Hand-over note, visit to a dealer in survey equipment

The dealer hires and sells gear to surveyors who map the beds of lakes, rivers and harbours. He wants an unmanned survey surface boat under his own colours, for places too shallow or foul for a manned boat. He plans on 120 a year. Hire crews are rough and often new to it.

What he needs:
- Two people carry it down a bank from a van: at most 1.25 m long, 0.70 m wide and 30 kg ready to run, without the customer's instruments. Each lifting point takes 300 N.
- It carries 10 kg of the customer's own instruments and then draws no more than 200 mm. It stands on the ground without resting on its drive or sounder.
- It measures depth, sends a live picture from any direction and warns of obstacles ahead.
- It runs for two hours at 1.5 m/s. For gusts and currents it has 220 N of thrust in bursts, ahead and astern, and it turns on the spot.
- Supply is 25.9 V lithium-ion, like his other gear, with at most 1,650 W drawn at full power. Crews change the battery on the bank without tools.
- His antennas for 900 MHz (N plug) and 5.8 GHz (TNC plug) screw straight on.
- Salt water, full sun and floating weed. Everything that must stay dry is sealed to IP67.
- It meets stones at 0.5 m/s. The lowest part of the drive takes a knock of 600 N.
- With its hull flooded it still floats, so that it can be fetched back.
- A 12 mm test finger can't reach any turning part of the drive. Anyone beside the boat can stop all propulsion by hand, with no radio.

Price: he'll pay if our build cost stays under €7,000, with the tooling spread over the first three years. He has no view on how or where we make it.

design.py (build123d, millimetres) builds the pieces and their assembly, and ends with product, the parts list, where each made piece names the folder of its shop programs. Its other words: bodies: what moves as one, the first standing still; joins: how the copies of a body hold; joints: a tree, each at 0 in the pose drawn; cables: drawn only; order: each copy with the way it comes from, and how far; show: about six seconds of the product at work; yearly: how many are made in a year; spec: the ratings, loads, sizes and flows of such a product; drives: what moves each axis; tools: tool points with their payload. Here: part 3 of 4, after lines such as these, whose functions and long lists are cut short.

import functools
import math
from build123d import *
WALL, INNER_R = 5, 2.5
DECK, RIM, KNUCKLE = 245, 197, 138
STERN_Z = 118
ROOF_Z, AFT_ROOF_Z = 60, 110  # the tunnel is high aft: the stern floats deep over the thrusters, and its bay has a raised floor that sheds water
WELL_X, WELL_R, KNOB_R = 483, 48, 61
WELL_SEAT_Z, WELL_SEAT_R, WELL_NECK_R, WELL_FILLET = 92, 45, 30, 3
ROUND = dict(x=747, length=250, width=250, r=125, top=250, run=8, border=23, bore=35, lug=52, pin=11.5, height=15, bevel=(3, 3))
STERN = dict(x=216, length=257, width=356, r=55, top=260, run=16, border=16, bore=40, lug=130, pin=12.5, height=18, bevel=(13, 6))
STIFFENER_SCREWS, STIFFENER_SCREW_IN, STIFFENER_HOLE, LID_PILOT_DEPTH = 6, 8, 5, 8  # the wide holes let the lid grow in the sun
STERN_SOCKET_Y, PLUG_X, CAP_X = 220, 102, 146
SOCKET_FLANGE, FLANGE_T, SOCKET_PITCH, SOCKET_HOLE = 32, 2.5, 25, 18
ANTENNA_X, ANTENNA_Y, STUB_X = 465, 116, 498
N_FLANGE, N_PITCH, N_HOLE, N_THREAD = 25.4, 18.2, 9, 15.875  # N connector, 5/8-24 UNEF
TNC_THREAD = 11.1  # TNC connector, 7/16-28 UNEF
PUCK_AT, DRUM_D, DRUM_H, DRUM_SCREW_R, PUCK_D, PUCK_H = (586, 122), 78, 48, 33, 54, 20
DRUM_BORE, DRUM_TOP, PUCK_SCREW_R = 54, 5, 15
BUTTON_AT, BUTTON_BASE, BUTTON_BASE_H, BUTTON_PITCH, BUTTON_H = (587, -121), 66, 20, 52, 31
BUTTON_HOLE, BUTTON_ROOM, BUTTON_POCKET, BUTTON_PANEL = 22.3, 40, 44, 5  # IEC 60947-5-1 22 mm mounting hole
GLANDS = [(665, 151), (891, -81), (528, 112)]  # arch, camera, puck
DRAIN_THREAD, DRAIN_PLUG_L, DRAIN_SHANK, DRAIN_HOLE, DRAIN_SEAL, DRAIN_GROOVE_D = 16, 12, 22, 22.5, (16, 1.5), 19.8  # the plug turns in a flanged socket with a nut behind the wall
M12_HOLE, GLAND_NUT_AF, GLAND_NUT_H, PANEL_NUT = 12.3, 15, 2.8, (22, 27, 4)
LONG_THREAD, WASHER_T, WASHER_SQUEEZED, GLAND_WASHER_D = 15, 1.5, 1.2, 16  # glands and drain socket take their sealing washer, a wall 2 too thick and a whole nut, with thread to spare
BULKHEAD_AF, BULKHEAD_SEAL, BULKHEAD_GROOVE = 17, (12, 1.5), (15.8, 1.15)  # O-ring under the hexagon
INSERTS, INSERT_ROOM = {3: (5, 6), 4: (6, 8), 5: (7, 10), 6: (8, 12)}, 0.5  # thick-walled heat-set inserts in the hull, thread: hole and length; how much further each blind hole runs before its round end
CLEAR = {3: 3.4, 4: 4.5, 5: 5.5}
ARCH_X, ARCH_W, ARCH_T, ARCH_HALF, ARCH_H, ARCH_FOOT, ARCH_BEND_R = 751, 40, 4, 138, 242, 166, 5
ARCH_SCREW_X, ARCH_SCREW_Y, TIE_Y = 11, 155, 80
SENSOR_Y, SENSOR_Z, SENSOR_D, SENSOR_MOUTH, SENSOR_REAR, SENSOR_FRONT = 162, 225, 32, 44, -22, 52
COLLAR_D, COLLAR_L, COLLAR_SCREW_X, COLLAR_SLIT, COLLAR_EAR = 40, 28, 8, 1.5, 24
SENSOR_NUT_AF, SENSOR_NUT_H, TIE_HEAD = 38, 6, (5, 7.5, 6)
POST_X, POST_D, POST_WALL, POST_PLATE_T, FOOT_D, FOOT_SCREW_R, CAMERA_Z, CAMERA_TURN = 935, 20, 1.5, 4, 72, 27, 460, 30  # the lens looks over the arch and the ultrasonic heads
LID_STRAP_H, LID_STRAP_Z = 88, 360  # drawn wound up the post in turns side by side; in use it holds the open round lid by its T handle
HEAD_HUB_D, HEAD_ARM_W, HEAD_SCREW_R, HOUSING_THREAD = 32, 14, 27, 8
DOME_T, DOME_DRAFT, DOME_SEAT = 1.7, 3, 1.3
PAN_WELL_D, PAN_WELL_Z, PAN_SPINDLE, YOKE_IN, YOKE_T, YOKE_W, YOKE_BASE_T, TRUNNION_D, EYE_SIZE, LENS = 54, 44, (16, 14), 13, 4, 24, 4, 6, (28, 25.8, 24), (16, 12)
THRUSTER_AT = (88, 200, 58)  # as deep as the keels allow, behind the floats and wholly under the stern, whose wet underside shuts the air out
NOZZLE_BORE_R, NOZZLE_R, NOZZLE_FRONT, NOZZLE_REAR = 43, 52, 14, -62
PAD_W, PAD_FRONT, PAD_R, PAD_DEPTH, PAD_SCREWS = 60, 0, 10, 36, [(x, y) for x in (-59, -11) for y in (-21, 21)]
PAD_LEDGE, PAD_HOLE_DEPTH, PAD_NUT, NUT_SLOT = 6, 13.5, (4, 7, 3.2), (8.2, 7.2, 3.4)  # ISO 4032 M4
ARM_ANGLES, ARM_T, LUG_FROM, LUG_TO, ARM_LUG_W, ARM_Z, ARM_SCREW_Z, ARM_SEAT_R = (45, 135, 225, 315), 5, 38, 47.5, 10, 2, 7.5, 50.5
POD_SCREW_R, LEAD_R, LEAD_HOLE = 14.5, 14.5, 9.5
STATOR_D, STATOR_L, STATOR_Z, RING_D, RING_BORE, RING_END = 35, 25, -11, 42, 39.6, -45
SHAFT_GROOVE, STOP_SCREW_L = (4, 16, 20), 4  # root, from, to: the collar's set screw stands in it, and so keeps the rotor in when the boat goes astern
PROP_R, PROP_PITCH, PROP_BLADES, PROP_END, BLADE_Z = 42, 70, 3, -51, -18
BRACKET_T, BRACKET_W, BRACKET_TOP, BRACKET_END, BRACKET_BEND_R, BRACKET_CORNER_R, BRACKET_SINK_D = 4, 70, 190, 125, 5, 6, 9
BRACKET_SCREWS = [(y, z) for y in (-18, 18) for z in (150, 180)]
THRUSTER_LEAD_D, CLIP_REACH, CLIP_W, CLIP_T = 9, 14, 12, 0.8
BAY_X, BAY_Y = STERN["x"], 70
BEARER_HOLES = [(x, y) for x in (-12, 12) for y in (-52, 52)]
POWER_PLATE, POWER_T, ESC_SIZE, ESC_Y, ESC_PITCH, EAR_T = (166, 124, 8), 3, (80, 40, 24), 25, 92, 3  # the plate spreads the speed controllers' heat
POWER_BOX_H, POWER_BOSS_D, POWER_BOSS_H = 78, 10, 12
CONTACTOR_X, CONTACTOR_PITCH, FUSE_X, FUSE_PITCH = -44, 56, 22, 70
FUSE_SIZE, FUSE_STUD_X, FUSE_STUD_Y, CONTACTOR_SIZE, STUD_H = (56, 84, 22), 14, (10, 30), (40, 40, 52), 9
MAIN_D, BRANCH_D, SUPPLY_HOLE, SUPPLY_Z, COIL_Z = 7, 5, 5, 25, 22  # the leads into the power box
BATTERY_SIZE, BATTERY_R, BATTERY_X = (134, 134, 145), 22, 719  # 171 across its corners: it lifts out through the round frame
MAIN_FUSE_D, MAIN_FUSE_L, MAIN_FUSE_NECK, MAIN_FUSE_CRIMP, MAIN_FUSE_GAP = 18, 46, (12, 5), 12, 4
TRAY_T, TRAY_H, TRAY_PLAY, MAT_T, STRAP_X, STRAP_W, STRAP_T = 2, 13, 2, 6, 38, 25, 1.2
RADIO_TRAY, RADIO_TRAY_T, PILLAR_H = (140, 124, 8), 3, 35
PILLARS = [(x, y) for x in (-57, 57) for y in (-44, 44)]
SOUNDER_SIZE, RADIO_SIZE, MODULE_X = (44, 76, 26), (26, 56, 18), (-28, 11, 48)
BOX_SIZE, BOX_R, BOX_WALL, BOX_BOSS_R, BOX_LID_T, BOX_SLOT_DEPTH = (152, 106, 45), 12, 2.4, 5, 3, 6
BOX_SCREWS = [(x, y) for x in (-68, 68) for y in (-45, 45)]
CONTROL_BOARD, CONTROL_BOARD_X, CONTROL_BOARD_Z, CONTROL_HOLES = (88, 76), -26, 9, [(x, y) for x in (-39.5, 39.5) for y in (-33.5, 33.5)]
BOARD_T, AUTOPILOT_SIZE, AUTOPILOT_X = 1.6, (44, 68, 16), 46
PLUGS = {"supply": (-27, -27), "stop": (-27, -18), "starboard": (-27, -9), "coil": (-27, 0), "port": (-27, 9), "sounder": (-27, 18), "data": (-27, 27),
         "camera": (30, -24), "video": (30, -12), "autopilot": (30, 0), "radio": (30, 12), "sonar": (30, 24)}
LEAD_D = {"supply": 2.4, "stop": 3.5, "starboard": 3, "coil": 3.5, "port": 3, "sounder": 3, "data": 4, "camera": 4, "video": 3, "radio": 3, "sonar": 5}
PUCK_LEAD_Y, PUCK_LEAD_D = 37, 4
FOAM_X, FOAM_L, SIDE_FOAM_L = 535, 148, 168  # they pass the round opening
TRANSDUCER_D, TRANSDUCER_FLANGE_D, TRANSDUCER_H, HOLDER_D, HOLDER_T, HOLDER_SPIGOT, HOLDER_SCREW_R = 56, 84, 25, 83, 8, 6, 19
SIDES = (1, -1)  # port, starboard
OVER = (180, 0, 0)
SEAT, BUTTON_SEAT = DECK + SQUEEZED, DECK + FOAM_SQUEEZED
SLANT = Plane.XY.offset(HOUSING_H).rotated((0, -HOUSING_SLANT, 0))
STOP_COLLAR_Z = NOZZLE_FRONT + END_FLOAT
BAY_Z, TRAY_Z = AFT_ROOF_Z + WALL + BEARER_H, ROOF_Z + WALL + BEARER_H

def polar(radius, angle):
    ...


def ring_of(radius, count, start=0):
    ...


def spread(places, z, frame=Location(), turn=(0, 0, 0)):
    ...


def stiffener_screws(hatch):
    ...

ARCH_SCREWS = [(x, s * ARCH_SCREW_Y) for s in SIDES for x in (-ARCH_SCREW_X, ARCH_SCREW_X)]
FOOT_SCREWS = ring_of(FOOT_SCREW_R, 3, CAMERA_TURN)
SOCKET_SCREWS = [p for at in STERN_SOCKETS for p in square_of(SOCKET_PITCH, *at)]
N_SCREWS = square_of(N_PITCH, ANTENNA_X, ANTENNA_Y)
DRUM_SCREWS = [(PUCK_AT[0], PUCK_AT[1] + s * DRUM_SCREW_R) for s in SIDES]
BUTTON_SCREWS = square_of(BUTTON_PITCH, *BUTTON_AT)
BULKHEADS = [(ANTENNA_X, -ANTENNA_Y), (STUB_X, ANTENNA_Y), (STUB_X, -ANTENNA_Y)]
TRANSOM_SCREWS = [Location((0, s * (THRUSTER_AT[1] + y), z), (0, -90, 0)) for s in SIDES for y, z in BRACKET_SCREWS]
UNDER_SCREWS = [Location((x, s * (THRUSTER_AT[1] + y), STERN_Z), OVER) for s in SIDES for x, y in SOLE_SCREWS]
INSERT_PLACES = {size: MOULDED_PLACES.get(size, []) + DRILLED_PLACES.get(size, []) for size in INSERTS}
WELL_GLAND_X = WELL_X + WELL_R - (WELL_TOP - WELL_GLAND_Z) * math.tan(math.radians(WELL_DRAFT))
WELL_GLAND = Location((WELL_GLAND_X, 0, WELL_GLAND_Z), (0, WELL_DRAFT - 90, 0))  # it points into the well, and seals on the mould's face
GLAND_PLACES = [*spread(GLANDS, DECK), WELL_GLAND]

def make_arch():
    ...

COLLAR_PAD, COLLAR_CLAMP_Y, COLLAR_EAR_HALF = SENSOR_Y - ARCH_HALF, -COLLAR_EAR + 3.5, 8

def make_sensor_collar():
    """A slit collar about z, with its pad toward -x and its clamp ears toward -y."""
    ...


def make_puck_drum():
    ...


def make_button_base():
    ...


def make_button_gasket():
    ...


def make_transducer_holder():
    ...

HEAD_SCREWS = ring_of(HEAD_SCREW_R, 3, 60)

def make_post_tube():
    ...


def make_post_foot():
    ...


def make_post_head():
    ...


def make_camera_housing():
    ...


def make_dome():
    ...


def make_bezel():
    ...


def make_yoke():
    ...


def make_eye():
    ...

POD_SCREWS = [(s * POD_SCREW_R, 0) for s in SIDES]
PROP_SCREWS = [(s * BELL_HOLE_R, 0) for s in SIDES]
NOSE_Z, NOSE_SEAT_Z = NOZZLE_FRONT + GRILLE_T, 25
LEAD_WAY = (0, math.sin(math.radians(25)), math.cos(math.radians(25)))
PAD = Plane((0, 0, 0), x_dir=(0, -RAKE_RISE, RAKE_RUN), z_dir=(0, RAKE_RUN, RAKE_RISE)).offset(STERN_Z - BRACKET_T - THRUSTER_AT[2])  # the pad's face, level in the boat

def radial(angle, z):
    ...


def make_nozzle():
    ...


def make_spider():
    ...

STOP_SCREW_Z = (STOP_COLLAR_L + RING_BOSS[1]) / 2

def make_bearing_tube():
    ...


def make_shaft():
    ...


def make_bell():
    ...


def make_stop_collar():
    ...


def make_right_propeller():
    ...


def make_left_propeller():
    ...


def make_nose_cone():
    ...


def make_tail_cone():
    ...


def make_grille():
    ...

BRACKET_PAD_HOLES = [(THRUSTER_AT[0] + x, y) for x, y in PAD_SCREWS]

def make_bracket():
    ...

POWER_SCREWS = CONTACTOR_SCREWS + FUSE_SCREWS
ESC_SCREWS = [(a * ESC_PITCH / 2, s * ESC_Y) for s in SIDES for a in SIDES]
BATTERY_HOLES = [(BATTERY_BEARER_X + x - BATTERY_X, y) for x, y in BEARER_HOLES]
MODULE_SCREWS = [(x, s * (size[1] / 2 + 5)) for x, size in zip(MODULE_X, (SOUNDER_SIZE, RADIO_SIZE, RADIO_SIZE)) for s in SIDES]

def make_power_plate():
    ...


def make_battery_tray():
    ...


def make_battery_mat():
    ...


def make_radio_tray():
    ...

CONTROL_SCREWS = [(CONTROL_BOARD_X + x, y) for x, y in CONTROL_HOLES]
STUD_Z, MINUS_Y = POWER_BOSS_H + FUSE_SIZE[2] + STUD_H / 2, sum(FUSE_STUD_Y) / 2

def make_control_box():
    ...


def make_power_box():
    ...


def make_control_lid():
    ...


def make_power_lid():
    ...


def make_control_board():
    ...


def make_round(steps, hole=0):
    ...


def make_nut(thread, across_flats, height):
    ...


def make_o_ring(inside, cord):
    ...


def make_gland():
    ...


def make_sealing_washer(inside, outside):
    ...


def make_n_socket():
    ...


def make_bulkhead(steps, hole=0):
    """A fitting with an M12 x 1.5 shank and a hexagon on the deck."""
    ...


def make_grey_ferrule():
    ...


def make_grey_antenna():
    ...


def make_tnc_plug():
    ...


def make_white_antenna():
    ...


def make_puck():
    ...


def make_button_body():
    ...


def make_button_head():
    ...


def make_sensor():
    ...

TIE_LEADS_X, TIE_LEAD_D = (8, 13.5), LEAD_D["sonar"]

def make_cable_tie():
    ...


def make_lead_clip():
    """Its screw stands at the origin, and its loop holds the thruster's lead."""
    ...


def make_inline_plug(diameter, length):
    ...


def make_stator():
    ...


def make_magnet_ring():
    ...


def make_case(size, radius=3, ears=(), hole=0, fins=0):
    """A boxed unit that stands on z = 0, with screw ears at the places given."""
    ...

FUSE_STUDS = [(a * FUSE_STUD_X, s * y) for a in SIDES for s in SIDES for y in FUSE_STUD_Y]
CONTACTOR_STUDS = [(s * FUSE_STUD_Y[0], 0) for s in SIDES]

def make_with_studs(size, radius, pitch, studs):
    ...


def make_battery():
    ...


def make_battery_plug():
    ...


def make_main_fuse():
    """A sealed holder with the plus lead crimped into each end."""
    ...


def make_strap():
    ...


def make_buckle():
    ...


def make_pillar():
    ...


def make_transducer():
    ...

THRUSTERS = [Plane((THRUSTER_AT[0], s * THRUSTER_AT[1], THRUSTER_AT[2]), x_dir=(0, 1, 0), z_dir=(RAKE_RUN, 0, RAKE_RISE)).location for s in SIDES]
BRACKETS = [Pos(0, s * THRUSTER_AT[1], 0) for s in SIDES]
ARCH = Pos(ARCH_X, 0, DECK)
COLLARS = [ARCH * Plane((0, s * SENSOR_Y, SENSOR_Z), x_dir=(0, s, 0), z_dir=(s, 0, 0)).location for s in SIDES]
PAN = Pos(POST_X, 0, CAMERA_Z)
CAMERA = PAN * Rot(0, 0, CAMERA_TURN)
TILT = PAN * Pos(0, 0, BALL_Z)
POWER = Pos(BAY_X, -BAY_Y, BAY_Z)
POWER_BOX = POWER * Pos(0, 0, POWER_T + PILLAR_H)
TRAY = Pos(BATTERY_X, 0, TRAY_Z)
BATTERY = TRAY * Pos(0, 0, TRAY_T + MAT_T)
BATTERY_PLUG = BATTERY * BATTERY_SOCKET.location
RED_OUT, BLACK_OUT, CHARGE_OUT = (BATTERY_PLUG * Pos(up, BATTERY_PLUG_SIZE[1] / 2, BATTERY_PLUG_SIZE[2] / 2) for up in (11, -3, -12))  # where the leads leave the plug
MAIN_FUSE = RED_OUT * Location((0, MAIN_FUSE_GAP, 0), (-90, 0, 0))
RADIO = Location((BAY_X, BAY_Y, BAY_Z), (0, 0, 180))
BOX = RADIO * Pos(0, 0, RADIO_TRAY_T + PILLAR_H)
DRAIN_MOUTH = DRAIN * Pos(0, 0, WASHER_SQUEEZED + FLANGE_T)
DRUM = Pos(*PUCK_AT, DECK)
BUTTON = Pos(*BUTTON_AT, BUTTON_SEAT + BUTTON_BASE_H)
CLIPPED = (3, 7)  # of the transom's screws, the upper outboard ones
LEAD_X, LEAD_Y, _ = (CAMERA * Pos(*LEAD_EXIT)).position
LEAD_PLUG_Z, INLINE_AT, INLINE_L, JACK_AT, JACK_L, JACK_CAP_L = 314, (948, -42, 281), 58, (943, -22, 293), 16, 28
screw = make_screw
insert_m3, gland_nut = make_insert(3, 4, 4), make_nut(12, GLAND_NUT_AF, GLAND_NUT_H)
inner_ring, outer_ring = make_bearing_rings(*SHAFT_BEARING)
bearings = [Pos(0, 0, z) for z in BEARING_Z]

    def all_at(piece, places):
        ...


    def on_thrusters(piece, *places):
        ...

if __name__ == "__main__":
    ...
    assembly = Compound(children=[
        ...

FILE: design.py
        Pos(ANTENNA_X, ANTENNA_Y, SEAT) * make_n_socket(),  # N socket-1
        *all_at(screw("ISO7380 M3x8"), spread(SOCKET_SCREWS + N_SCREWS, SEAT + FLANGE_T)),  # Socket screw
        Pos(ANTENNA_X, ANTENNA_Y, SEAT) * make_grey_ferrule(),  # Antenna ferrule-1
        Pos(ANTENNA_X, ANTENNA_Y, SEAT) * make_grey_antenna(),  # Grey antenna-1
        Pos(ANTENNA_X, -ANTENNA_Y, DECK) * make_bulkhead([(TNC_THREAD, 0, 17)]),  # TNC socket-1
        Pos(ANTENNA_X, -ANTENNA_Y, DECK) * make_tnc_plug(),  # TNC plug-1
        Pos(ANTENNA_X, -ANTENNA_Y, DECK) * make_white_antenna(),  # White antenna-1
        Pos(STUB_X, ANTENNA_Y, DECK) * make_bulkhead([(11, 0, 10), (14, 10, 19)]),  # Receiver socket-1
        Pos(STUB_X, -ANTENNA_Y, DECK) * make_bulkhead([(11, 0, 10), (15, 10, 19)]),  # Vent-1
        *all_at(make_sealing_washer(12, GLAND_WASHER_D), GLAND_PLACES),  # Gland washer
        *all_at(make_gland(), [place * Pos(0, 0, WASHER_SQUEEZED) for place in GLAND_PLACES]),  # Gland
        *all_at(gland_nut, [place * Location((0, 0, -WALL), OVER) for place in GLAND_PLACES]),  # Gland nut
        *all_at(make_o_ring(*BULKHEAD_SEAL), spread(BULKHEADS, DECK + BULKHEAD_GROOVE[1] / 2)),  # Bulkhead seal
        *all_at(make_nut(12, 18, 6), spread(BULKHEADS, DECK - WALL, turn=OVER)),  # Deck nut
        DRUM * make_puck_drum(),  # Puck drum-1
        DRUM * Pos(0, 0, DRUM_H) * make_puck(),  # Navigation puck-1
        *all_at(screw("ISO7380 M3x10"), spread([(s * PUCK_SCREW_R, 0) for s in SIDES], DRUM_H - DRUM_TOP, DRUM, OVER)),  # Puck screw
        *all_at(screw("ISO4762 M4x55"), spread(DRUM_SCREWS, DECK + DRUM_H)),  # Drum screw
        Pos(*BUTTON_AT, DECK) * make_button_gasket(),  # Button gasket-1
        Pos(*BUTTON_AT, BUTTON_SEAT) * make_button_base(),  # Button base-1
        BUTTON * make_button_body(),  # Stop switch-1
        BUTTON * make_button_head(),  # Stop button-1
        BUTTON * Location((0, 0, -BUTTON_PANEL), OVER) * make_nut(*PANEL_NUT),  # Button nut-1
        *all_at(screw("ISO7380 M4x30"), spread(BUTTON_SCREWS, BUTTON_SEAT + BUTTON_BASE_H)),  # Button base screw
        Pos(WELL_X, 0, ROOF_Z) * make_transducer(),  # Transducer-1
        Pos(WELL_X, 0, WELL_SEAT_Z) * make_transducer_holder(),  # Transducer holder-1
        *all_at(screw("ISO7380 M4x25"), spread(ring_of(HOLDER_SCREW_R, 3), WELL_SEAT_Z + HOLDER_T, Pos(WELL_X, 0))),  # Holder screw

        ARCH * make_arch(),  # Arch-1
        *all_at(screw("ISO7380 M4x12"), spread(ARCH_SCREWS, ARCH_T, ARCH)),  # Arch screw
        *all_at(make_sensor_collar(), COLLARS),  # Sensor collar
        *all_at(insert_m3, [c * Location((-COLLAR_PAD, 0, s * COLLAR_SCREW_X), (0, -90, 0)) for c in COLLARS for s in SIDES]),  # Collar insert
        *all_at(screw("ISO7380 M3x8"), [c * Location((-COLLAR_PAD - ARCH_T, 0, s * COLLAR_SCREW_X), (0, -90, 0)) for c in COLLARS for s in SIDES]),  # Collar screw
        *all_at(screw("TAPPING 2.9x13"), [c * Location((COLLAR_EAR_HALF - 2, COLLAR_CLAMP_Y, 0), (0, 90, 0)) for c in COLLARS]),  # Clamp screw
        *all_at(make_sensor(), spread([(0, s * SENSOR_Y) for s in SIDES], SENSOR_Z, ARCH, (0, 90, 0))),  # Ultrasonic head
        *all_at(make_nut(SENSOR_D, SENSOR_NUT_AF, SENSOR_NUT_H), spread([(-COLLAR_L / 2, s * SENSOR_Y) for s in SIDES], SENSOR_Z, ARCH, (0, -90, 0))),  # Sensor nut
        *all_at(make_cable_tie(), spread([(0, s * TIE_Y) for s in SIDES], ARCH_H, ARCH)),  # Cable tie

        Pos(POST_X, 0, DECK) * make_post_foot(),  # Post foot-1
        Pos(POST_X, 0, DECK + POST_PLATE_T) * make_post_tube(),  # Post tube-1
        CAMERA * Pos(0, 0, -POST_PLATE_T) * make_post_head(),  # Post head-1
        *all_at(screw("ISO7380 M4x12"), spread(FOOT_SCREWS, DECK + POST_PLATE_T, Pos(POST_X, 0))),  # Foot screw
        Pos(POST_X, 0, LID_STRAP_Z) * make_round([(POST_D + 2 * STRAP_T, 0, LID_STRAP_H)], POST_D),  # Lid strap-1
        CAMERA * make_camera_housing(),  # Camera housing-1
        *all_at(screw("ISO7380 M4x10"), spread(HEAD_SCREWS, -POST_PLATE_T, CAMERA, OVER)),  # Housing screw
        CAMERA * SLANT.location * make_bezel(),  # Bezel-1
        CAMERA * SLANT.offset(DOME_SEAT).location * make_dome(),  # Dome-1
        PAN * Pos(0, 0, PAN_WELL_Z) * make_yoke(),  # Yoke-1
        TILT * make_eye(),  # Camera module-1
        Pos(LEAD_X, LEAD_Y, LEAD_PLUG_Z) * make_inline_plug(14, 42),  # Lead plug-1
        Location(INLINE_AT, (0, 90, 0)) * make_inline_plug(20, INLINE_L),  # Inline plug-1
        Location(JACK_AT, (0, 90, 0)) * make_round([(6, 0, 6), (9, 6, JACK_L)], 2.5),  # Power jack-1
        Location(JACK_AT, (0, 90, 0)) * make_round([(11, JACK_L, JACK_L + JACK_CAP_L)]),  # Jack cap-1

        *all_at(make_bracket(), BRACKETS),  # Thruster bracket
        *all_at(make_lead_clip(), [TRANSOM_SCREWS[k] * Location((0, 0, BRACKET_T), (0, 0, -90 * s)) for k, s in zip(CLIPPED, SIDES)]),  # Lead clip
        *all_at(screw("ISO7380 M5x12"), [p * Pos(0, 0, BRACKET_T + 2 * CLIP_T * (k in CLIPPED)) for k, p in enumerate(INSERT_PLACES[5])]),  # Transom screw
        *all_at(screw("ISO10642 M4x16"), [p for b in BRACKETS for p in spread(BRACKET_PAD_HOLES, STERN_Z, b)]),  # Pad screw
        *on_thrusters(make_nozzle()),  # Nozzle
        *on_thrusters(make_nut(*PAD_NUT), *spread(PAD_SCREWS, -PAD_LEDGE - PAD_NUT[2], PAD.location, (0, 0, 90))),  # Pad nut
        *on_thrusters(insert_m3, Location((0, 0, NOZZLE_REAR), OVER)),  # Nozzle insert
        *on_thrusters(make_tail_cone(), Location((0, 0, NOZZLE_REAR), OVER)),  # Tail cone
        *on_thrusters(screw("ISO4762 M3x12"), Location((0, 0, NOZZLE_REAR - 6), OVER)),  # Tail screw
        *on_thrusters(make_spider()),  # Spider
        *on_thrusters(insert_m3, *(radial(a, ARM_SCREW_Z).offset(LUG_TO).location for a in ARM_ANGLES)),  # Arm insert
        *on_thrusters(screw("ISO7380 M3x8"), *(radial(a, ARM_SCREW_Z).offset(ARM_SEAT_R).location for a in ARM_ANGLES)),  # Arm screw
        *on_thrusters(make_bearing_tube()),  # Bearing tube
        *on_thrusters(outer_ring, *bearings),  # Shaft outer ring
        *on_thrusters(inner_ring, *bearings),  # Shaft inner ring
        *on_thrusters(make_stator()),  # Stator
        *on_thrusters(make_magnet_ring()),  # Magnet ring
        *on_thrusters(make_bell()),  # Rotor bell
        *on_thrusters(make_shaft()),  # Shaft
        *on_thrusters(make_stop_collar(), Pos(0, 0, STOP_COLLAR_Z)),  # Stop collar
        *on_thrusters(screw(f"ISO4026 M3x{STOP_SCREW_L}"), Location((SHAFT_GROOVE[0] / 2 + STOP_SCREW_L, 0, STOP_COLLAR_Z + STOP_SCREW_Z), (0, 90, 0))),  # Stop collar screw
        THRUSTERS[0] * make_left_propeller(),  # Left propeller-1
        THRUSTERS[1] * make_right_propeller(),  # Right propeller-1
        *on_thrusters(screw("ISO7380 M3x8"), *spread(PROP_SCREWS, PROP_END, turn=OVER)),  # Propeller screw
        *on_thrusters(make_grille(), Pos(0, 0, NOZZLE_FRONT)),  # Grille
        *on_thrusters(make_nose_cone(), Pos(0, 0, NOSE_Z)),  # Nose cone
        *on_thrusters(screw("ISO4762 M3x30"), *spread(POD_SCREWS, NOSE_SEAT_Z)),  # Nose screw

        POWER * make_power_plate(),  # Power plate-1

        *all_at(make_case(ESC_SIZE, 3, [(s * ESC_PITCH / 2, 0) for s in SIDES], CLEAR[4], 5), spread([(0, s * ESC_Y) for s in SIDES], POWER_T, POWER)),  # Speed controller
        *all_at(screw("ISO7380 M4x8"), spread(ESC_SCREWS, POWER_T + EAR_T, POWER)),  # Controller screw
        POWER_BOX * make_power_box(),  # Power box-1
        POWER_BOX * Location((CONTACTOR_X, 0, POWER_BOSS_H), (0, 0, 90)) * make_with_studs(CONTACTOR_SIZE, 18, CONTACTOR_PITCH, CONTACTOR_STUDS),  # Contactor-1
        POWER_BOX * Pos(FUSE_X, 0, POWER_BOSS_H) * make_with_studs(FUSE_SIZE, 4, FUSE_PITCH, FUSE_STUDS),  # Fuse block-1
        *all_at(screw("TAPPING 4.2x13"), spread(POWER_SCREWS, POWER_BOSS_H + EAR_T, POWER_BOX)),  # Power screw
        POWER_BOX * Pos(0, 0, POWER_BOX_H) * make_power_lid(),  # Power lid-1
        *all_at(screw("TAPPING 4.2x16"), spread(BEARER_HOLES, POWER_T, POWER) + spread(BATTERY_HOLES, TRAY_T, TRAY) + spread(BEARER_HOLES, RADIO_TRAY_T, RADIO)),  # Bearer screw
        TRAY * make_battery_tray(),  # Battery tray-1
        TRAY * Pos(0, 0, TRAY_T) * make_battery_mat(),  # Battery mat-1
        BATTERY * make_battery(),  # Battery-1
        BATTERY_PLUG * make_battery_plug(),  # Battery plug-1
        MAIN_FUSE * make_main_fuse(),  # Main fuse-1
        *all_at(make_strap(), spread([(s * STRAP_X, 0) for s in SIDES], 0, TRAY, (0, 0, 90))),  # Strap
        *all_at(make_buckle(), spread([(s * STRAP_X, -35) for s in SIDES], BATTERY_SIZE[2] + STRAP_T, BATTERY, (0, 0, 90))),  # Buckle
        RADIO * make_radio_tray(),  # Radio tray-1
        RADIO * Pos(MODULE_X[0], 0, RADIO_TRAY_T) * make_case(SOUNDER_SIZE, 3, [(0, y) for _, y in MODULE_SCREWS[:2]], CLEAR[3]),  # Echo sounder-1
        RADIO * Pos(MODULE_X[1], 0, RADIO_TRAY_T) * make_case(RADIO_SIZE, 2, [(0, y) for _, y in MODULE_SCREWS[2:4]], CLEAR[3]),  # Data radio-1
        RADIO * Pos(MODULE_X[2], 0, RADIO_TRAY_T) * make_case(RADIO_SIZE, 2, [(0, y) for _, y in MODULE_SCREWS[4:]], CLEAR[3], 7),  # Video transmitter-1
        *all_at(screw("ISO7380 M3x6"), spread(MODULE_SCREWS, RADIO_TRAY_T + EAR_T, RADIO)),  # Radio screw
        *all_at(make_pillar(), spread(PILLARS, RADIO_TRAY_T, RADIO) + spread(PILLARS, POWER_T, POWER)),  # Pillar
        BOX * make_control_box(),  # Control box-1
        *all_at(screw("ISO7380 M3x8"), spread(PILLARS, BOX_WALL, BOX) + spread(PILLARS, BOX_WALL, POWER_BOX)),  # Box screw
        BOX * Pos(CONTROL_BOARD_X, 0, CONTROL_BOARD_Z) * make_control_board(),  # Control board-1
        *all_at(screw("TAPPING 2.9x8"), spread(CONTROL_SCREWS, CONTROL_BOARD_Z + BOARD_T, BOX)),  # Control board screw
        BOX * Pos(AUTOPILOT_X, 0, BOX_WALL) * make_case(AUTOPILOT_SIZE, 6),  # Autopilot-1
        BOX * Pos(0, 0, BOX_SIZE[2]) * make_control_lid(),  # Control lid-1
        *all_at(screw("TAPPING 2.9x9.5"), spread(BOX_SCREWS, BOX_SIZE[2] + BOX_LID_T, BOX) + spread(BOX_SCREWS, POWER_BOX_H + BOX_LID_T, POWER_BOX)),  # Control lid screw
    ])


# ---------------------------------------------------------------- product

def made(name, material, finish, **more):
    return {name: {"folder": name.lower().replace(" ", "_"), "material": material, "finish": finish, **more}}


def unit(name, sold_as, finish, grams, *threads, **more):
    return {name: {"bought": sold_as, "finish": finish, "grams": grams, **({"threads": list(threads)} if threads else {}), **more}}


def thread(male, d, pitch, start, end):
    start, end = ((0, 0, p) if isinstance(p, (int, float)) else p for p in (start, end))
    return {"male": male, "d": d, "pitch": pitch, "from": list(start), "to": list(end)}


ORANGE, BLACK, WHITE, GREY, STEEL, ALUMINIUM = "#ff7424 plastic", "#26262b plastic", "#f4f4f2 plastic", "#cfcdc6 plastic", "stainless steel", "aluminium"
HATCH_BLACK, RUBBER, SPONGE, NICKEL = "#3a3942 plastic", "black rubber", "black foam", "chrome"
# Machine screws and set screws go in with medium threadlocker, of a grade that plastics bear.
STANDARD = {
    "INSERT M3x4": ["Collar insert", "Nozzle insert", "Arm insert"],
    "ISO7380 M3x6": ["Radio screw"], "ISO7380 M3x8": ["Socket screw", "Collar screw", "Propeller screw", "Box screw", "Arm screw"], "ISO7380 M3x10": ["Puck screw"],
    "ISO7380 M4x8": ["Controller screw"], "ISO7380 M4x10": ["Housing screw"], "ISO7380 M4x12": ["Arch screw", "Foot screw"], "ISO7380 M4x25": ["Holder screw"],
    "ISO7380 M4x30": ["Button base screw"], "ISO7380 M5x12": ["Transom screw"], "ISO10642 M4x16": ["Pad screw"], "ISO4032 M4": ["Pad nut"],
    "ISO4762 M3x12": ["Tail screw"], "ISO4762 M3x30": ["Nose screw"], "ISO4762 M4x55": ["Drum screw"], f"ISO4026 M3x{STOP_SCREW_L}": ["Stop collar screw"],
    "TAPPING 2.9x8": ["Control board screw"], "TAPPING 2.9x9.5": ["Control lid screw"], "TAPPING 2.9x13": ["Clamp screw"], "TAPPING 3.5x13": ["Stiffener screw"], "TAPPING 4.2x13": ["Power screw"], "TAPPING 4.2x16": ["Bearer screw"],
    "ISO7040 M8": ["Latch nut"], "ISO4035 M12x1.5": ["Deck nut"], "ORING 7.5x1.5": ["Latch seal"], "ORING 15.5x1.5": ["Bush seal"], "ORING 12x1.5": ["Bulkhead seal"], "ORING 16x1.5": ["Drain seal"]}
MOTOR = "frameless outer-rotor brushless motor 3525, 280 rpm/V, 25.9 V 800 W, coated for flooded running, with 1 m of potted lead"
DOME_CAMERA = "pan and tilt dome camera with two stepper motors and slip ring, 12 V 4 W, IP67"
JACK = "the camera's spare power jack with its sealing cap"
STOP = "emergency stop button 22 mm, IP67, 1 NC, 30 V 5 A"
ANTENNA, VIDEO_ANTENNA = "glass-fibre antenna 900 MHz, N plug", "antenna 5.8 GHz, TNC plug"
SPONGE_CORD = "hollow closed-cell EPDM sponge cord 6 mm, soft, spliced"
M12_SHANK = thread(True, 12, 1.5, 0, -12)
INSERT_NAMES, COARSE_PITCH = {3: "Socket insert", 4: "Deck insert", 5: "Transom insert", 6: "Knob insert"}, {3: 0.5, 4: 0.7, 5: 0.8, 6: 1}
PIECES = {
    **made("Hull", "HDPE", ORANGE), **made("Grip bar", "HDPE", ORANGE), **made("Bearer", "HDPE", WHITE),
    **made("Foam block", "foam", "white foam"), **made("Side foam", "foam", "white foam"), **made("Stern foam", "foam", "white foam"),
    **made("Round frame", "HDPE", HATCH_BLACK), **made("Round lid", "HDPE", HATCH_BLACK), **made("Round stiffener", "aluminium 5052-H32", ALUMINIUM), **made("T handle", "ASA", BLACK),
    **made("Stern frame", "HDPE", HATCH_BLACK), **made("Stern lid", "HDPE", HATCH_BLACK), **made("Stern stiffener", "aluminium 5052-H32", ALUMINIUM), **made("D handle", "ASA", BLACK),
    **made("Latch bush", "brass C360", "brass"), **made("Latch spindle", "stainless steel 316", STEEL), **made("Latch cam", "stainless steel 316", STEEL),
    **{name: piece for place in ("Socket", "Antenna") for name, piece in made(f"{place} gasket", "rubber EPDM", RUBBER).items()},
    **{name: piece for place in ("Round", "Stern", "Button") for name, piece in made(f"{place} gasket", "foam", SPONGE).items()},  # closed-cell EPDM
    **made("Puck drum", "ASA", BLACK), **made("Button base", "acetal (POM)", "#3c3a38 plastic"), **made("Transducer holder", "acetal (POM)", BLACK),
    **made("Arch", "aluminium 5052-H32", ALUMINIUM), **made("Sensor collar", "ASA", GREY),
    **made("Post foot", "stainless steel 316", STEEL), **made("Post tube", "stainless steel 316", STEEL), **made("Post head", "stainless steel 316", STEEL),
    **made("Thruster bracket", "stainless steel 316", STEEL), **made("Grille", "stainless steel 316", STEEL),
    **made("Nozzle", "ASA", BLACK), **made("Spider", "ASA", BLACK), **made("Nose cone", "ASA", BLACK), **made("Tail cone", "ASA", BLACK),
    **made("Left propeller", "PA6-GF30", BLACK), **made("Right propeller", "PA6-GF30", BLACK),
    **made("Bearing tube", "aluminium 6061-T6", ALUMINIUM), **made("Rotor bell", "aluminium 6061-T6", ALUMINIUM),
    **made("Shaft", "stainless steel 316", STEEL), **made("Stop collar", "stainless steel 316", STEEL),
    **made("Power plate", "aluminium 5052-H32", ALUMINIUM), **made("Battery tray", "aluminium 5052-H32", ALUMINIUM), **made("Battery mat", "rubber EPDM", RUBBER),
    **made("Power box", "ABS V0", BLACK), **made("Power lid", "ABS V0", BLACK),
    **made("Radio tray", "aluminium 5052-H32", ALUMINIUM), **made("Control box", "ASA", GREY), **made("Control lid", "ASA", GREY), **made("Control board", "FR4", "green"),
    **{name: {"bought": size, **({"material": "stainless steel 316"} if size[:3] in ("ISO", "TAP") else {})} for size, names in STANDARD.items() for name in names},
    **{f"Shaft {ring} ring": {"bought": "BEARING 686-2RS", "material": "stainless steel 420"} for ring in ("outer", "inner")},
    **unit("Gland", "cable gland M12 x 1.5 with a long thread of 15 mm, for 3 to 6.5 mm, IP68", NICKEL, 14, thread(True, 12, 1.5, 0, -LONG_THREAD)),  # the rubber sleeve inside it isn't drawn
    **unit("Gland washer", "sealing washer 12 x 16 x 1.5", RUBBER, 0.2, material="rubber EPDM"), **unit("Drain washer", "sealing washer 22 x 29 x 1.5", RUBBER, 0.5, material="rubber EPDM"),
    **unit("Round frame screw", "flanged button head screw ISO 7380-2 M4 x 25", STEEL, 2.7, thread(True, 4, 0.7, 0, -25), material="stainless steel 316"),
    **unit("Stern frame screw", "flanged button head screw ISO 7380-2 M4 x 12", STEEL, 1.7, thread(True, 4, 0.7, 0, -12), material="stainless steel 316"),
    **{name: piece for size, (hole, length) in INSERTS.items()
       for name, piece in unit(INSERT_NAMES[size], f"heat-set insert M{size} x {length} for a {hole} mm hole", "brass", round(0.0067 * (hole ** 2 - size ** 2) * length, 1),
                               thread(False, size, COARSE_PITCH[size], 0, -length), material="brass C360").items()},
    **unit("Hinge pin", "grooved pin ISO 8741 3 x 20", STEEL, 1.1, material="stainless steel 316"), **unit("Handle pin", "grooved pin ISO 8745 2 x 22", STEEL, 0.5, material="stainless steel 316"),
    **unit("Round seal", SPONGE_CORD, SPONGE, 7, material="foam"), **unit("Stern seal", SPONGE_CORD, SPONGE, 10, material="foam"),
    **unit("Knob", "star knob 28 with stainless stud M6 x 8", BLACK, 10, thread(True, 6, 1, 0, -8)),
    **unit("Drain socket", "flanged drain socket, shank M22 x 1.5, bore M16 x 1.5", BLACK, 5, thread(True, DRAIN_SHANK, 1.5, 0, -LONG_THREAD),
           thread(False, DRAIN_THREAD, 1.5, FLANGE_T, -LONG_THREAD), material="PA6-GF30"),
    **unit("Drain plug", "drain plug M16 x 1.5 with lanyard", BLACK, 5, thread(True, DRAIN_THREAD, 1.5, 0, -DRAIN_PLUG_L)),
    **unit("Thruster socket", "flange socket 20 mm, 3 poles, 40 A, IP68, keyed at 60 degrees", NICKEL, 32, thread(True, 22, 1, 5, 12)),
    **unit("Service socket", "flange socket 20 mm, 7 poles, 5 A, IP68, keyed at 180 degrees", NICKEL, 32, thread(True, 22, 1, 5, 12)),
    **unit("Charge socket", "flange socket 20 mm, 2 poles, 25 A, IP68, keyed at 90 degrees", NICKEL, 32, thread(True, 22, 1, 5, 12)),
    **unit("Thruster plug", "cable plug 20 mm with screw terminals, 3 poles, 40 A, IP68, keyed at 60 degrees", NICKEL, 60, thread(False, 22, 1, 6, 12)),
    **unit("Socket cap", "sealing cap for a 20 mm socket", BLACK, 5, thread(False, 22, 1, 6, 12)),
    **unit("N socket", "N flange socket, 50 ohm", NICKEL, 30, thread(True, N_THREAD, 1.058, 6, 17)),
    **unit("Antenna ferrule", ANTENNA, NICKEL, 80, thread(False, N_THREAD, 1.058, 6, 17)), **unit("Grey antenna", ANTENNA, "#b9bab6 plastic", 70),
    **unit("TNC socket", "TNC bulkhead socket with M12 shank, 50 ohm", NICKEL, 16, M12_SHANK, thread(True, TNC_THREAD, 0.907, 8, 17)),
    **unit("TNC plug", VIDEO_ANTENNA, NICKEL, 15, thread(False, TNC_THREAD, 0.907, 9, 17)), **unit("White antenna", VIDEO_ANTENNA, "#f6f2e2 plastic", 30),
    **unit("Receiver socket", "M12 bulkhead socket, 4 poles, with cap", NICKEL, 18, M12_SHANK), **unit("Vent", "membrane pressure vent M12 x 1.5, IP68", NICKEL, 16, M12_SHANK),
    **unit("Navigation puck", "satellite receiver with compass, 5 V 0.5 W, IP67", "#55565c plastic", 50, *(thread(False, 3, 0.5, (s * PUCK_SCREW_R, 0, 0), (s * PUCK_SCREW_R, 0, 6)) for s in SIDES)),
    **unit("Stop switch", STOP, BLACK, 40, thread(True, 22, 1.5, 0, -14)), **unit("Stop button", STOP, "#f0262c plastic", 15),
    **{name: piece for place in ("Button", "Drain") for name, piece in unit(f"{place} nut", "panel nut M22 x 1.5", NICKEL, 6, thread(False, PANEL_NUT[0], 1.5, 0, PANEL_NUT[2])).items()},
    **unit("Gland nut", "lock nut M12 x 1.5 for a cable gland", NICKEL, 2, thread(False, 12, 1.5, 0, GLAND_NUT_H)),
    **unit("Transducer", "echo sounder transducer 200 kHz, potted", BLACK, 260, *(thread(False, 4, 0.7, (x, y, TRANSDUCER_H), (x, y, TRANSDUCER_H - 12)) for x, y in ring_of(HOLDER_SCREW_R, 3))),
    **unit("Ultrasonic head", "ultrasonic range sensor 40 kHz with horn, RS485, 5 V 0.1 W, IP67", GREY, 70, thread(True, SENSOR_D, 1.5, -COLLAR_L / 2, SENSOR_REAR)),
    **unit("Sensor nut", "lock nut M32 x 1.5", NICKEL, 22, thread(False, SENSOR_D, 1.5, 0, SENSOR_NUT_H)),
    **unit("Cable tie", "cable tie 4.8 mm", WHITE, 1, material="PA6", flexible=True),
    **unit("Lead plug", "moulded inline plug, 4 poles, IP67", WHITE, 7), **unit("Inline plug", "screwed inline connector, 4 poles, IP67", WHITE, 16),
    **unit("Power jack", JACK, BLACK, 2), **unit("Jack cap", JACK, "#d8202c plastic", 2),
    **unit("Camera housing", DOME_CAMERA, WHITE, 290, *(thread(False, 4, 0.7, (x, y, 0), (x, y, HOUSING_THREAD)) for x, y in HEAD_SCREWS)), **unit("Bezel", DOME_CAMERA, WHITE, 15),
    **unit("Dome", DOME_CAMERA, "#1b1b1d plastic", 35, material="PC"), **unit("Yoke", DOME_CAMERA, BLACK, 60), **unit("Camera module", DOME_CAMERA, BLACK, 25),
    **unit("Lead clip", "P-clip 9 mm for M5", STEEL, 4, material="stainless steel 316"),
    **unit("Stator", MOTOR, "copper", 135), **unit("Magnet ring", MOTOR, "blackened steel", 75),
    **unit("Speed controller", "brushless speed controller, reversing, sensorless, 30 V 50 A, potted on an aluminium base, with keyed plugs and thermal cut-back, IP67", "#1f3f8f paint", 120),
    **unit("Contactor", "DC contactor 100 A, coil 24 V 3 W", BLACK, 190), **unit("Fuse block", "fuse block with two 40 A fuses, a 5 A fuse and negative bus, 32 V", BLACK, 170),
    **unit("Battery", "lithium-ion battery pack 25.9 V 40 Ah, 80 A, with protection board, thermistor and handle", "#23364f plastic", 5200),
    **unit("Battery plug", "keyed touch-safe plug, 2 poles for 100 A and 2 for charging, anti-spark", "#e0b020 plastic", 45),
    **unit("Main fuse", "sealed inline holder with an 80 A 58 V fuse", BLACK, 30),
    **unit("Strap", "webbing strap 25 mm with cam buckle", "black fabric", 15, material="PP", flexible=True), **unit("Buckle", "webbing strap 25 mm with cam buckle", "zinc", 25),
    **unit("Lid strap", "hook-and-loop cinch strap 20 x 300 mm", "black fabric", 6, material="PA6", flexible=True),
    **unit("Echo sounder", "echo sounder module 200 kHz, 12 V 3 W", "#30343a paint", 140), **unit("Data radio", "telemetry and control radio 900 MHz, 12 V 3 W", "#30343a paint", 45),
    **unit("Video transmitter", "video transmitter 5.8 GHz, 12 V 4 W", "#a02020 paint", 45), **unit("Autopilot", "autopilot with inertial sensors and memory card, 5 V 2 W", BLACK, 40),
    **unit("Pillar", "hexagon spacer M3 x 35, male and female", "brass", 7, thread(True, 3, 0.5, 0, -5), thread(False, 3, 0.5, PILLAR_H, PILLAR_H - 8))}

RED_LEAD = "red rubber"


def cable(d, finish, corners, free=()):
    """A lead along straight runs with round bends, which are wide at the corners where it hangs free. A corner is (x, y, z), or (body, x, y, z) off the hull."""
    bodies = [c[0] if len(c) == 4 else "hull" for c in corners]
    points = [Vector(*c[-3:]) for c in corners]
    ways = [(b - a).normalized() for a, b in zip(points, points[1:])]
    through = [(bodies[0], points[0], ways[0])]
    for k, (body, point, before, after) in enumerate(zip(bodies[1:], points[1:], ways, ways[1:]), 1):
        radius, half = 3.15 * d, math.radians(before.get_angle(after)) / 2
        if half < 0.01:
            through.append((body, point, after))
            continue
        if k in free:
            radius = max(radius, 0.48 * min((point - points[k + step]).length for step in SIDES) / math.tan(half))
        middle = point + (after - before).normalized() * radius * (1 / math.cos(half) - 1)
        through += [(body, point - before * radius * math.tan(half), before), (body, middle, (before + after).normalized()), (body, point + after * radius * math.tan(half), after)]
    through.append((bodies[-1], points[-1], ways[-1]))
    return {"d": d, "finish": finish, "through": [[body, [round(v, 2) for v in p], [round(v, 4) for v in way]] for body, p, way in through]}


def at(frame, *point):
    return tuple((frame * Pos(*point)).position)


BOX_X, BOX_Y, BOX_Z = at(BOX)
BOX_FORE, BOX_AFT, SLOT_Z = BOX_X + BOX_SIZE[0] / 2, BOX_X - BOX_SIZE[0] / 2, BOX_Z + BOX_SIZE[2] - BOX_SLOT_DEPTH
MODULE_Z, MODULE_TOP, SOCKET_Z, UNDER_DECK = BAY_Z + RADIO_TRAY_T + 9, BAY_Z + RADIO_TRAY_T + RADIO_SIZE[2], SEAT - 16, DECK - 12
SOUNDER_FORE, DATA_RADIO_X, VIDEO_X = BAY_X - MODULE_X[0] + SOUNDER_SIZE[0] / 2, BAY_X - MODULE_X[1], BAY_X - MODULE_X[2]
ESC_FORE, ESC_AFT, ESC_Z = BAY_X + ESC_SIZE[0] / 2, BAY_X - ESC_SIZE[0] / 2, BAY_Z + POWER_T + 10
STUD_FORE, STUD_AFT, CONTACTOR_STUD_Z = FUSE_X + FUSE_STUD_X, FUSE_X - FUSE_STUD_X, POWER_BOSS_H + CONTACTOR_SIZE[2] + STUD_H / 2
MAIN_Y, BRANCH_Y = FUSE_STUD_Y
BATTERY_LANE_Y, AUTOPILOT_TOP = -108, BOX_WALL + AUTOPILOT_SIZE[2]
TIE_Z, HEAD_X, HEAD_Z = DECK + ARCH_H - ARCH_T - TIE_LEAD_D / 2 - 0.2, ARCH_X + SENSOR_REAR, DECK + SENSOR_Z


def from_board(plug, x, z=None):
    """Up from a connector of the control board and out through its slot as far as x; then down to z."""
    u, y, low = at(BOX, CONTROL_BOARD_X + PLUGS[plug][0], PLUGS[plug][1], CONTROL_BOARD_Z + BOARD_T)
    return [(u, y, low), (u, y, SLOT_Z), (x, y, SLOT_Z), *([(x, y, z)] if z else [])]


def plug_y(plug):
    return BOX_Y - PLUGS[plug][1]


def from_battery(out, x):
    """From the battery's plug round its starboard side, and aft as far as x."""
    fore, y, z = at(out)
    return [(fore, y, z), (fore, BATTERY_LANE_Y, z), (x, BATTERY_LANE_Y, z)]


def main_lead(out, s, finish):
    """From the battery past the well to a fore stud of the fuse block."""
    x, y, z = at(POWER_BOX, STUD_FORE + 5, s * MAIN_Y, STUD_Z)
    return cable(MAIN_D, finish, [*from_battery(out, 665), (600, y, at(out)[2]), (550, y, z), (x, y, z)])


def supply_lead(pin, finish):
    """The board's plus (-1) or minus (1) lead, one beside the other, across to the fuse block."""
    x, y, z = at(POWER_BOX, FUSE_X + FUSE_SIZE[0] / 2, 0, SUPPLY_Z)
    (u, v, low), *_ = from_board("supply", 0)
    aside, high, lane = -1.25 * pin, SLOT_Z + 1.25 * (pin + 1), BOX_FORE + 48 + 1.25 * pin
    return cable(LEAD_D["supply"], finish, [(u + aside, v, low), (u + aside, v, high), (lane, v, high), (lane, v, z - 3), (lane, y + aside, z), (x, y + aside, z)])


def branch(s, pole):
    """The plus (1) or minus (-1) lead from the fuse block out of its box, and down to a speed controller."""
    way = [(STUD_FORE + 5, s * BRANCH_Y)] if pole > 0 else [(STUD_AFT + 4, s * (BRANCH_Y - 3)), (STUD_AFT + 14, s * MINUS_Y)]
    x, y, z = at(POWER_BOX, BOX_SIZE[0] / 2 + 18, way[-1][1], STUD_Z)
    return cable(BRANCH_D, RED_LEAD if pole > 0 else RUBBER, [*(at(POWER_BOX, *p, STUD_Z) for p in way), (x, y, z), (x, y, ESC_Z), (ESC_FORE, y, ESC_Z)])


def pulse_lead(plug, s, x):
    y, z = s * ESC_Y - BAY_Y, ESC_Z + 7
    return cable(LEAD_D[plug], RUBBER, [*from_board(plug, x, z), (x, y, z), (ESC_FORE, y, z)])


def phase_lead(s):
    """From a speed controller along the stern foam and up to its deck socket."""
    y, lane = s * ESC_Y - BAY_Y, BOX_AFT - 12
    return cable(8, RUBBER, [(ESC_AFT, y, ESC_Z), (lane, y, ESC_Z), (lane, s * 185, ESC_Z + 3), (PLUG_X, s * STERN_SOCKET_Y, 180), (PLUG_X, s * STERN_SOCKET_Y, SOCKET_Z)])


def thruster_lead(s, sag):
    """The stator's own lead, without a joint under water: aft beside the bracket, up the transom through its clip and in a loop to its plug."""
    thruster, x, y = THRUSTERS[SIDES.index(s)], -BRACKET_T - CLIP_T - THRUSTER_LEAD_D / 2, s * STERN_SOCKET_Y
    clip, lane, low = s * (THRUSTER_AT[1] + BRACKET_SCREWS[-1][0] - CLIP_REACH), s * 138, STERN_Z - 12
    bend = at(thruster, *(Vector(0, LEAD_R, NOSE_Z) + Vector(LEAD_WAY) * 50))
    return cable(THRUSTER_LEAD_D, RUBBER, [at(thruster, 0, LEAD_R, STATOR_Z + 4), at(thruster, 0, LEAD_R, NOSE_Z), bend, (bend[0], lane, bend[2]), (x, lane, low), (x, clip, low), (x, clip, 205),
                                           (-4 - sag, y, 320), (22 - sag, y, 370), (78 - sag / 2, y, 374), (PLUG_X, y, 334), (PLUG_X, y, SEAT + 62)], range(7, 11))


# Rails and what hangs on them:
#   25.9 V drive rail, 54 A peak: battery, its plug, the 80 A main fuse at the plug, 10 mm2 to the contactor in the shut power box; then for each side, 27 A peak as set in its speed controller: 40 A fuse,
#     6 mm2 to the 50 A speed controller, to be ordered with an adjustable limit on its battery current, 3 x 4 mm2 to the deck socket, plug, and the stator's own lead of 3 x 4 mm2. The plug is put on once that lead is threaded through the thruster.
#   25.9 V logic rail, 1.2 A: main fuse, 5 A fuse, control board J1, negative bus. The battery's plug, under the round lid, is the main switch.
#   Contactor coil, 0.12 A: J1, stop button on J2, coil on J3, transistor Q1; the button cuts both drives.
#   12 V, 1.3 A, from U2: camera J8 (it drives its own pan and tilt motors), video transmitter J11, data radio J10, echo sounder J9.
#   5 V, 0.6 A, from U3: controller U1, autopilot J7 (which feeds the navigation puck), ultrasonic heads J6. Pulses to the speed controllers: J4, J5. Service data: J12 to the 7-pole socket to port.
#   Charging: the 2-pole socket to starboard, through the battery's plug to its own protected charge port.
CABLES = [
    cable(MAIN_D, RED_LEAD, [at(RED_OUT), at(MAIN_FUSE, 0, 0, MAIN_FUSE_CRIMP)]), main_lead(MAIN_FUSE * Pos(0, 0, MAIN_FUSE_L - MAIN_FUSE_CRIMP), -1, RED_LEAD), main_lead(BLACK_OUT, 1, RUBBER),
    *(cable(MAIN_D, RED_LEAD, [at(POWER_BOX, x, s * MAIN_Y, z) for x, z in ((STUD_AFT, STUD_Z + STUD_H / 2), (STUD_AFT, CONTACTOR_STUD_Z), (CONTACTOR_X + 5, CONTACTOR_STUD_Z))]) for s in SIDES),
    *(branch(s, pole) for s in SIDES for pole in SIDES), *(phase_lead(s) for s in SIDES), thruster_lead(1, 14), thruster_lead(-1, 0),
    cable(6, RUBBER, [*from_battery(CHARGE_OUT, 390), (300, -150, 195), (CAP_X, -STERN_SOCKET_Y, 190), (CAP_X, -STERN_SOCKET_Y, SOCKET_Z)]),
    supply_lead(-1, RED_LEAD), supply_lead(1, RUBBER), pulse_lead("port", 1, BOX_FORE + 32), pulse_lead("starboard", -1, BOX_FORE + 38),
    cable(LEAD_D["coil"], RUBBER, [*from_board("coil", BOX_FORE + 25, BOX_Z + 12), (BOX_FORE + 25, 0, BOX_Z + 12), (BAY_X + CONTACTOR_X, 0, BOX_Z + COIL_Z), at(POWER_BOX, CONTACTOR_X, CONTACTOR_SIZE[0] / 2, COIL_Z)]),
    cable(LEAD_D["data"], RUBBER, [*from_board("data", BOX_FORE + 70), (BOX_FORE + 62, 75, SLOT_Z + 14), (BOX_FORE + 40, 160, SLOT_Z + 14), (CAP_X, STERN_SOCKET_Y, 195), (CAP_X, STERN_SOCKET_Y, SOCKET_Z)]),
    cable(LEAD_D["stop"], RUBBER, [*from_board("stop", BUTTON_AT[0]), (BUTTON_AT[0], -40, 180), (*BUTTON_AT, 180), (*BUTTON_AT, BUTTON_SEAT + BUTTON_BASE_H - 42)]),
    cable(LEAD_D["sounder"], RUBBER, [*from_board("sounder", BOX_FORE + 12, MODULE_Z), (SOUNDER_FORE, plug_y("sounder"), MODULE_Z)]),
    cable(6, RUBBER, [(WELL_X, 0, ROOF_Z + TRANSDUCER_H), at(WELL_GLAND, 0, 0, WELL_GLAND_X - WELL_X), at(WELL_GLAND, 0, 0, -40), (WELL_GLAND_X + 40, BAY_Y, 165), (400, BAY_Y, MODULE_Z), (SOUNDER_FORE, BAY_Y, MODULE_Z)]),
    cable(3, RUBBER, [(STUB_X, ANTENNA_Y, UNDER_DECK), (STUB_X, ANTENNA_Y, 170), (400, BAY_Y + 18, MODULE_Z), (SOUNDER_FORE, BAY_Y + 18, MODULE_Z)]),
    cable(3, RUBBER, from_board("autopilot", BOX_X - AUTOPILOT_X + 10, BOX_Z + AUTOPILOT_TOP)),
    *(cable(LEAD_D[plug], RUBBER, [*from_board(plug, BOX_AFT - 14, BOX_Z - 6), (x, plug_y(plug), BOX_Z - 6), (x, plug_y(plug), MODULE_TOP)]) for plug, x in (("video", VIDEO_X), ("radio", DATA_RADIO_X))),
    *(cable(3, RUBBER, [(x + 8, BAY_Y + s * RADIO_SIZE[1] / 2, MODULE_Z), (x + 8, lane, MODULE_Z), (380, lane, MODULE_Z), (ANTENNA_X, s * ANTENNA_Y, MODULE_Z), (ANTENNA_X, s * ANTENNA_Y, z)])
      for s, x, lane, z in ((1, DATA_RADIO_X, 140, SOCKET_Z), (-1, VIDEO_X, 0, UNDER_DECK))),
    cable(PUCK_LEAD_D, RUBBER, [(PUCK_AT[0] - PUCK_D / 2, PUCK_AT[1], DECK + DRUM_H + 3), (*GLANDS[2], DECK + DRUM_H + 3), (*GLANDS[2], 200), (500, 70, 198), (440, 62, SLOT_Z),
                                (400, BOX_Y - PUCK_LEAD_Y, SLOT_Z), *(at(BOX, x, y, z) for x, y, z in ((24, PUCK_LEAD_Y, SLOT_Z - BOX_Z), (AUTOPILOT_X + 8, 31, SLOT_Z - BOX_Z), (AUTOPILOT_X + 8, 31, AUTOPILOT_TOP)))]),
    cable(TIE_LEAD_D, RUBBER, [(HEAD_X, -SENSOR_Y, HEAD_Z), (HEAD_X - 19, -SENSOR_Y, HEAD_Z), (HEAD_X - 19, -122, HEAD_Z + 4), (ARCH_X + TIE_LEADS_X[1], -112, TIE_Z), (ARCH_X + TIE_LEADS_X[1], 112, TIE_Z),
                               (HEAD_X - 19, 122, HEAD_Z + 6), (HEAD_X - 19, SENSOR_Y, HEAD_Z + 6), (HEAD_X, SENSOR_Y, HEAD_Z + 6)]),
    cable(TIE_LEAD_D, RUBBER, [(HEAD_X, SENSOR_Y, HEAD_Z - 6), (HEAD_X - 19, SENSOR_Y, HEAD_Z - 6), (HEAD_X - 19, 122, HEAD_Z - 6), (ARCH_X + TIE_LEADS_X[0], 112, TIE_Z), (ARCH_X + TIE_LEADS_X[0], 48, TIE_Z),
                               (704, 104, 405), (*GLANDS[0], 325), (*GLANDS[0], 270), (*GLANDS[0], 188), (560, 82, 186), (440, 66, 186), (390, 6, 198), (BOX_FORE, 6, SLOT_Z), (BOX_AFT - 20, 6, SLOT_Z),
                               *from_board("sonar", BOX_AFT - 20)[::-1]], (5, 6)),
    cable(LEAD_D["camera"], WHITE, [(LEAD_X, LEAD_Y, CAMERA_Z - 8), (LEAD_X, LEAD_Y, LEAD_PLUG_Z + 20),
                     (LEAD_X, LEAD_Y, 296), (962, -26, 304), (992, -6, 308), (1026, -10, 304), (1026, *INLINE_AT[1:]),
                     (INLINE_AT[0] + INLINE_L / 2, *INLINE_AT[1:]), (GLANDS[1][0] + 26, *INLINE_AT[1:]), (*GLANDS[1], 288), (*GLANDS[1], 205),
                     (870, 136, SLOT_Z), (BOX_AFT - 20, 136, SLOT_Z), *from_board("camera", BOX_AFT - 20)[::-1]], (3, 4, 5)),
    cable(2.4, RUBBER, [(LEAD_X + 3.5, LEAD_Y + 2, LEAD_PLUG_Z), (LEAD_X + 3.5, LEAD_Y + 2, JACK_AT[2]), (JACK_AT[0] - 8, *JACK_AT[1:]), (JACK_AT[0] + JACK_L, *JACK_AT[1:])]),
    cable(1.2, "#e8d060 plastic", [at(DRAIN_MOUTH, 0, 12, 3), (76, -272.5, RIM + 5), (84, -262, DECK + 1), (SOCKET_SCREWS[7][0], SOCKET_SCREWS[7][1] - 2.5, SEAT + 3.2)])]  # the drain plug's lanyard


def names(piece, count, first=1):
    return [f"{piece}-{k}" for k in range(first, first + count)]


def share(piece, each, k):
    """The copies of a piece that belong to the k-th of two like units."""
    return names(piece, each, (k - 1) * each + 1)


def put(copies, way, travel=40, **more):
    return {"put": [copies] if isinstance(copies, str) else copies, "from": list(way), "travel": travel, **more}


def led(copies, *path):
    return {"put": [copies] if isinstance(copies, str) else copies, "path": [list(move) for move in path]}


def group(name, first, *steps):
    return {"group": name, "steps": [{"put": [first] if isinstance(first, str) else first}, *steps]}


def way_of(frame, way=(0, 0, 1)):
    return [round(b - a, 5) for a, b in zip(at(frame), at(frame, *way))]


UP, DOWN, FORE, AFT, PORT, STARBOARD, OUT = (0, 0, 1), (0, 0, -1), (1, 0, 0), (-1, 0, 0), (0, 1, 0), (0, -1, 0), (0, 0, 300)
PROPELLERS = {1: "Left propeller-1", 2: "Right propeller-1"}
HULL_INSERTS = [copy for size, name in INSERT_NAMES.items() for copy in names(name, len(INSERT_PLACES[size]))]
TRANSOM_INSERTS, UNDER_INSERTS = names("Transom insert", len(TRANSOM_SCREWS)), names("Transom insert", len(UNDER_SCREWS), len(TRANSOM_SCREWS) + 1)
STIFFENER_COPIES = {1: names("Stiffener screw", STIFFENER_SCREWS), 2: names("Stiffener screw", len(stiffener_screws(STERN)), STIFFENER_SCREWS + 1)}
CAMERA_PARTS = ["Camera housing-1", "Bezel-1", "Dome-1", "Yoke-1", "Camera module-1"]
HANDLES = {1: "T handle-1", 2: "D handle-1"}


def foam_step(copy, s, x, corners, length):
    """Down through the round hatch, aft off the bow's ramp, out into the float, and along it to its place."""
    ys, low, ramp = [y for y, _ in corners], min(z for _, z in corners), 797 - length / 2
    slide = [(FOAM_X - x, 0, 0)] if x < FOAM_X else []
    return led(copy, *slide, (0, 0, ROOF_Z + WALL + 3 - low), (0, -s * 70, 0), (0, 0, 18), (ramp - max(x, FOAM_X), 0, 0), (0, s * (70 - (min(ys) + max(ys)) / 2), 0),
               (0, 0, 16), (ROUND["x"] - ramp, 0, 0), OUT)


def thruster_steps(k):
    thruster, side = THRUSTERS[k - 1], share("Pad nut", 4, k)
    fore, aft = (list(rings) for rings in zip(share("Shaft outer ring", 2, k), share("Shaft inner ring", 2, k)))
    ahead, astern = way_of(thruster), way_of(thruster, DOWN)

    def on_arms(piece):
        return [put(copy, way_of(thruster, (*polar(1, a), 0))) for copy, a in zip(share(piece, 4, k), ARM_ANGLES)]

    return [group(f"rotor {k}", f"Rotor bell-{k}", put(f"Shaft-{k}", astern, 80), put(f"Magnet ring-{k}", ahead, 80)),
            group(f"duct {k}", f"Nozzle-{k}", put(side[::2], STARBOARD), put(side[1::2], PORT), put(f"Nozzle insert-{k}", astern), put(f"Tail cone-{k}", astern), put(f"Tail screw-{k}", astern)),
            group(f"spider {k}", f"Spider-{k}", *on_arms("Arm insert")),
            group(f"thruster {k}", f"Bearing tube-{k}", put(fore, ahead), put(aft, astern), put(f"Stator-{k}", astern, 50), put(f"@spider {k}", ahead),
                  put(f"@rotor {k}", astern, 80), put(f"Stop collar-{k}", ahead), put(f"Stop collar screw-{k}", PORT), put(f"Grille-{k}", ahead), put(f"Nose cone-{k}", ahead),
                  put(share("Nose screw", 2, k), ahead, 60), put(PROPELLERS[k], astern, 60), put(share("Propeller screw", 2, k), astern), put(f"@duct {k}", astern, 90),
                  *on_arms("Arm screw"), put(f"Thruster bracket-{k}", UP), put(share("Pad screw", 4, k), UP)),
            put(f"@thruster {k}", AFT, 180), put(f"Lead clip-{k}", AFT), put(share("Transom screw", 4, k), AFT),
            led(names("Transom screw", 2, len(TRANSOM_SCREWS) + 2 * k - 1), (0, 0, -12), (20, 0, 0), (0, 0, -130))]

def lid_steps(k, name):
    return [group(f"latch {k}", f"Latch spindle-{k}", {"put": [f"Latch seal-{k}"], "from": list(DOWN), "travel": 25}, put(HANDLES[k], UP), put(f"Handle pin-{k}", PORT)),
            group(f"stiffener {k}", f"{name} stiffener-1", put(f"Latch bush-{k}", UP), put(f"Bush seal-{k}", UP, 10)),
            group(f"lid {k}", f"{name} lid-1", put(f"@stiffener {k}", DOWN), put(STIFFENER_COPIES[k], DOWN), put(f"@latch {k}", UP, 45))]


def hinge_steps(k):
    return [put(pin, (0, s, 0)) for pin, s in zip(share("Hinge pin", 2, k), SIDES)]


def sensor_steps(k):
    inward = (0, -SIDES[k - 1], 0)
    return [group(f"sensor {k}", f"Sensor collar-{k}", put(share("Collar insert", 2, k), inward), put(f"Ultrasonic head-{k}", FORE, 60), put(f"Sensor nut-{k}", AFT), put(f"Clamp screw-{k}", (0, SIDES[k - 1], 0))),
            put(f"@sensor {k}", (0, SIDES[k - 1], 0)), put(share("Collar screw", 2, k), inward)]


ORDER = [
    {"put": ["Hull-1"]}, put("Grip bar-1", PORT, 120), put("Grip bar-2", STARBOARD, 120),
